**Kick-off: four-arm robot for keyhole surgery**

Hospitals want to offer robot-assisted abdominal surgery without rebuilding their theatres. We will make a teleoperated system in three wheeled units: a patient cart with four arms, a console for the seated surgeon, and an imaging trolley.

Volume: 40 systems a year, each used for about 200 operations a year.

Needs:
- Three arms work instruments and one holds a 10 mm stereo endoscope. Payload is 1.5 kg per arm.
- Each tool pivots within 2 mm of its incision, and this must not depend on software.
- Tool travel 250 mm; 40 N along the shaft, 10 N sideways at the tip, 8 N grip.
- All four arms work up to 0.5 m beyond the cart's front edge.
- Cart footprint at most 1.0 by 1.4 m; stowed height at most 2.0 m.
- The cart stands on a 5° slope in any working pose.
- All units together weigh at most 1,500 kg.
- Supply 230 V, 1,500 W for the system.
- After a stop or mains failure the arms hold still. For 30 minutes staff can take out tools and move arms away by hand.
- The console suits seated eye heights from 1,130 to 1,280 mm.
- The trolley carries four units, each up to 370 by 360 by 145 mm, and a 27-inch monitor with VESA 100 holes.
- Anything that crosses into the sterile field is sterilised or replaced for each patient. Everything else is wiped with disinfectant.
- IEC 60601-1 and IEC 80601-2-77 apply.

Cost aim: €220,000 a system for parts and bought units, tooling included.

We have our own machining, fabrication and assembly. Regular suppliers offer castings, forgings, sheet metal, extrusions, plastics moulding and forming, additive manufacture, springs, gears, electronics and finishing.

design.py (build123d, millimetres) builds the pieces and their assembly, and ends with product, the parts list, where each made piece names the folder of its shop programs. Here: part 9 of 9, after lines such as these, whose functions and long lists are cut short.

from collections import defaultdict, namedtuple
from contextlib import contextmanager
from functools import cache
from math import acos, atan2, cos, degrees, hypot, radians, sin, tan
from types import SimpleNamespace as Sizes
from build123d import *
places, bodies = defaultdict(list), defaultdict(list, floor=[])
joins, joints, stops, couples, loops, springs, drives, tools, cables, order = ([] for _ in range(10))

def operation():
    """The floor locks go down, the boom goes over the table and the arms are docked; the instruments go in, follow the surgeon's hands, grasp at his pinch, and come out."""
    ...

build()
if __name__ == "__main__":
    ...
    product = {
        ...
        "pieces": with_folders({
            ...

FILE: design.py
            "Cap screw M4x20": {"bought": "ISO4762 M4x20"},
            "Cap screw M4x25": {"bought": "ISO4762 M4x25"},
            "Cap screw M4x30": {"bought": "ISO4762 M4x30"},
            "Cap screw M4x50": {"bought": "ISO4762 M4x50"},
            "Cap screw M5x12": {"bought": "ISO4762 M5x12"},
            "Cap screw M5x16": {"bought": "ISO4762 M5x16"},
            "Cap screw M5x20": {"bought": "ISO4762 M5x20"},
            "Cap screw M5x25": {"bought": "ISO4762 M5x25"},
            "Cap screw M5x30": {"bought": "ISO4762 M5x30"},
            "Cap screw M5x40": {"bought": "ISO4762 M5x40"},
            "Cap screw M5x55": {"bought": "ISO4762 M5x55"},
            "Cap screw M6x20": {"bought": "ISO4762 M6x20"},
            "Cap screw M6x50": {"bought": "ISO4762 M6x50"},
            "Cap screw M8x25": {"bought": "ISO4762 M8x25"},
            "Cap screw M8x40": {"bought": "ISO4762 M8x40"},
            "Cap screw M8x70": {"bought": "ISO4762 M8x70"},
            "Cap screw M10x65": {"bought": "ISO4762 M10x65"},
            "Cap screw M12x40": {"bought": "ISO4762 M12x40"},
            "Countersunk screw M2.5x8": {"bought": "ISO10642 M2.5x8"},
            "Countersunk screw M3x8": {"bought": "ISO10642 M3x8"},
            "Countersunk screw M3x12": {"bought": "ISO10642 M3x12"},
            "Countersunk screw M4x10": {"bought": "ISO10642 M4x10"},
            "Countersunk screw M4x12": {"bought": "ISO10642 M4x12"},
            "Countersunk screw M4x16": {"bought": "ISO10642 M4x16"},
            "Countersunk screw M4x20": {"bought": "ISO10642 M4x20"},
            "Countersunk screw M4x25": {"bought": "ISO10642 M4x25"},
            "Countersunk screw M6x20": {"bought": "ISO10642 M6x20"},
            "Countersunk screw M8x25": {"bought": "ISO10642 M8x25"},
            "Countersunk screw M8x35": {"bought": "ISO10642 M8x35"},
            "Countersunk screw M10x25": {"bought": "ISO10642 M10x25"},
        }),
        "bodies": bodies, "joins": joins, "joints": joints, "stops": stops, "couples": couples, "loops": loops, "springs": springs,
        "drives": drives, "tools": tools, "order": order,
        # Mains, 230 V 10 A: each inlet's switch and fuse feed its cart's supply; its earth goes to a screw of its own on the frame.
        #   The cords to the wall, the gas hose and the generator's leads are plugged in for use and left out
        # Battery bus, 36 V (41.4 on charge) 25 A, from the supply and two batteries side by side. It feeds the contactor and the converter.
        # Drive bus, 36 V, behind the contactor and the safety board's fuses; every motor of cart and arms but the floor locks' is on it:
        #   lift motor 17 A, whose brake output also frees the two rail clamps, and hub motors 2 x 8 A (never at once) by their own cables;
        #   reach motor 6 A and the swing driver board beside the 7 mm trunk; the junction box feeds the hub driver board and fuses four 5 mm harnesses at 12 A.
        #   An arm takes 11.5 A at most, through its setup board and in and out of its three driver boards, on two 6.5 A contacts and two cores a pole;
        #   the controller keeps the four arms together under the trunk's 20 A.
        # The collar's safety mat goes by four cores to a monitored input of the lift motor's driver, which stops the lift and bars lowering while it is pressed or a core is broken.
        # Each driver board runs its motor (3 phases, 2.5 A peak), switches its brake, and reads the rotor's magnet and the output's optical disc.
        # Each carriage board, 36 V 3.4 A by four cores from the pitch driver board, runs the insertion motor (1 A peak) with its brake and four tool motors (0.6 A peak),
        #   and reads the clutch key and their absolute encoders, by a sheathed lead from each. The status light takes the pitch driver board's spare pair of contacts.
        # Logic rail, 24 V 20 A, from the converter, so that it outlasts the mains and a stop: computer, thumb sticks, ring light, floor locks with their load switches,
        #   and by trunk and harnesses the laser and the setup boards (2 A each). The fieldbus runs in the same cables.
        # Fieldbus: the computer's two CAN lines go to the safety board, which has a plug for them beside each outlet. The cart's line, 250 kbit/s, ends there in 120 ohms
        #   and branches to wheels, lift, reach and swing. The arms' line, 1 Mbit/s, goes up the trunk to the junction box, where the hub's driver board taps it.
        #   The box repeats it into one line for each arm, with 120 ohms there and on the carriage board.
        # Each setup board frees its chain's swing, reach, drop and turn brakes while a release button is held, without any processor, and reads the four joints' encoders.
        #   Six cores go to the swing (a pair for the coil; 3.3 V, ground, clock and data for the encoder), two to the reach brake and four to its read head.
        #   Nine go down the drop: a pair for the turn brake, a pair for the drop brakes, and 3.3 V, ground, clock and two data lines. The sensors stay fed while the brakes hold.
        # Both stop buttons (the console's by a copper pair in the link) and the watchdog lie in series with the contactor's coil: the drive bus falls and every drive's brake closes.
        # Console, 36 V and 24 V from its own supply, by its computer. Four cores (36 V, ground and the CAN pair) run from driver to driver through a hand controller's seven motors,
        #   and the last driver feeds and reads the pinch sensor by three (5 V, ground, signal). The 24 V feeds tilt motor, lifters, pedals, head sensor and the displays, each of which has a video pair too.
        # Fibres join the two computers through the inlets' sockets. The video goes from the camera to the video processor, and from there to monitor, recorder and the console's computer.
        # Electrosurgery: the blue and yellow pedals key the generator by that link and a lead from the video processor. Its active cord plugs onto an instrument's HF pin;
        #   the current goes by the insulated lead to clevis and jaws, and back by the patient's neutral electrode. Shaft sleeve, head, discs and cannula sleeve insulate it from the arm.
        "cables": cables,
        "spec": {"grams": 1160000, "volts": 230, "watts": 1500},
        "show": operation(),
    }
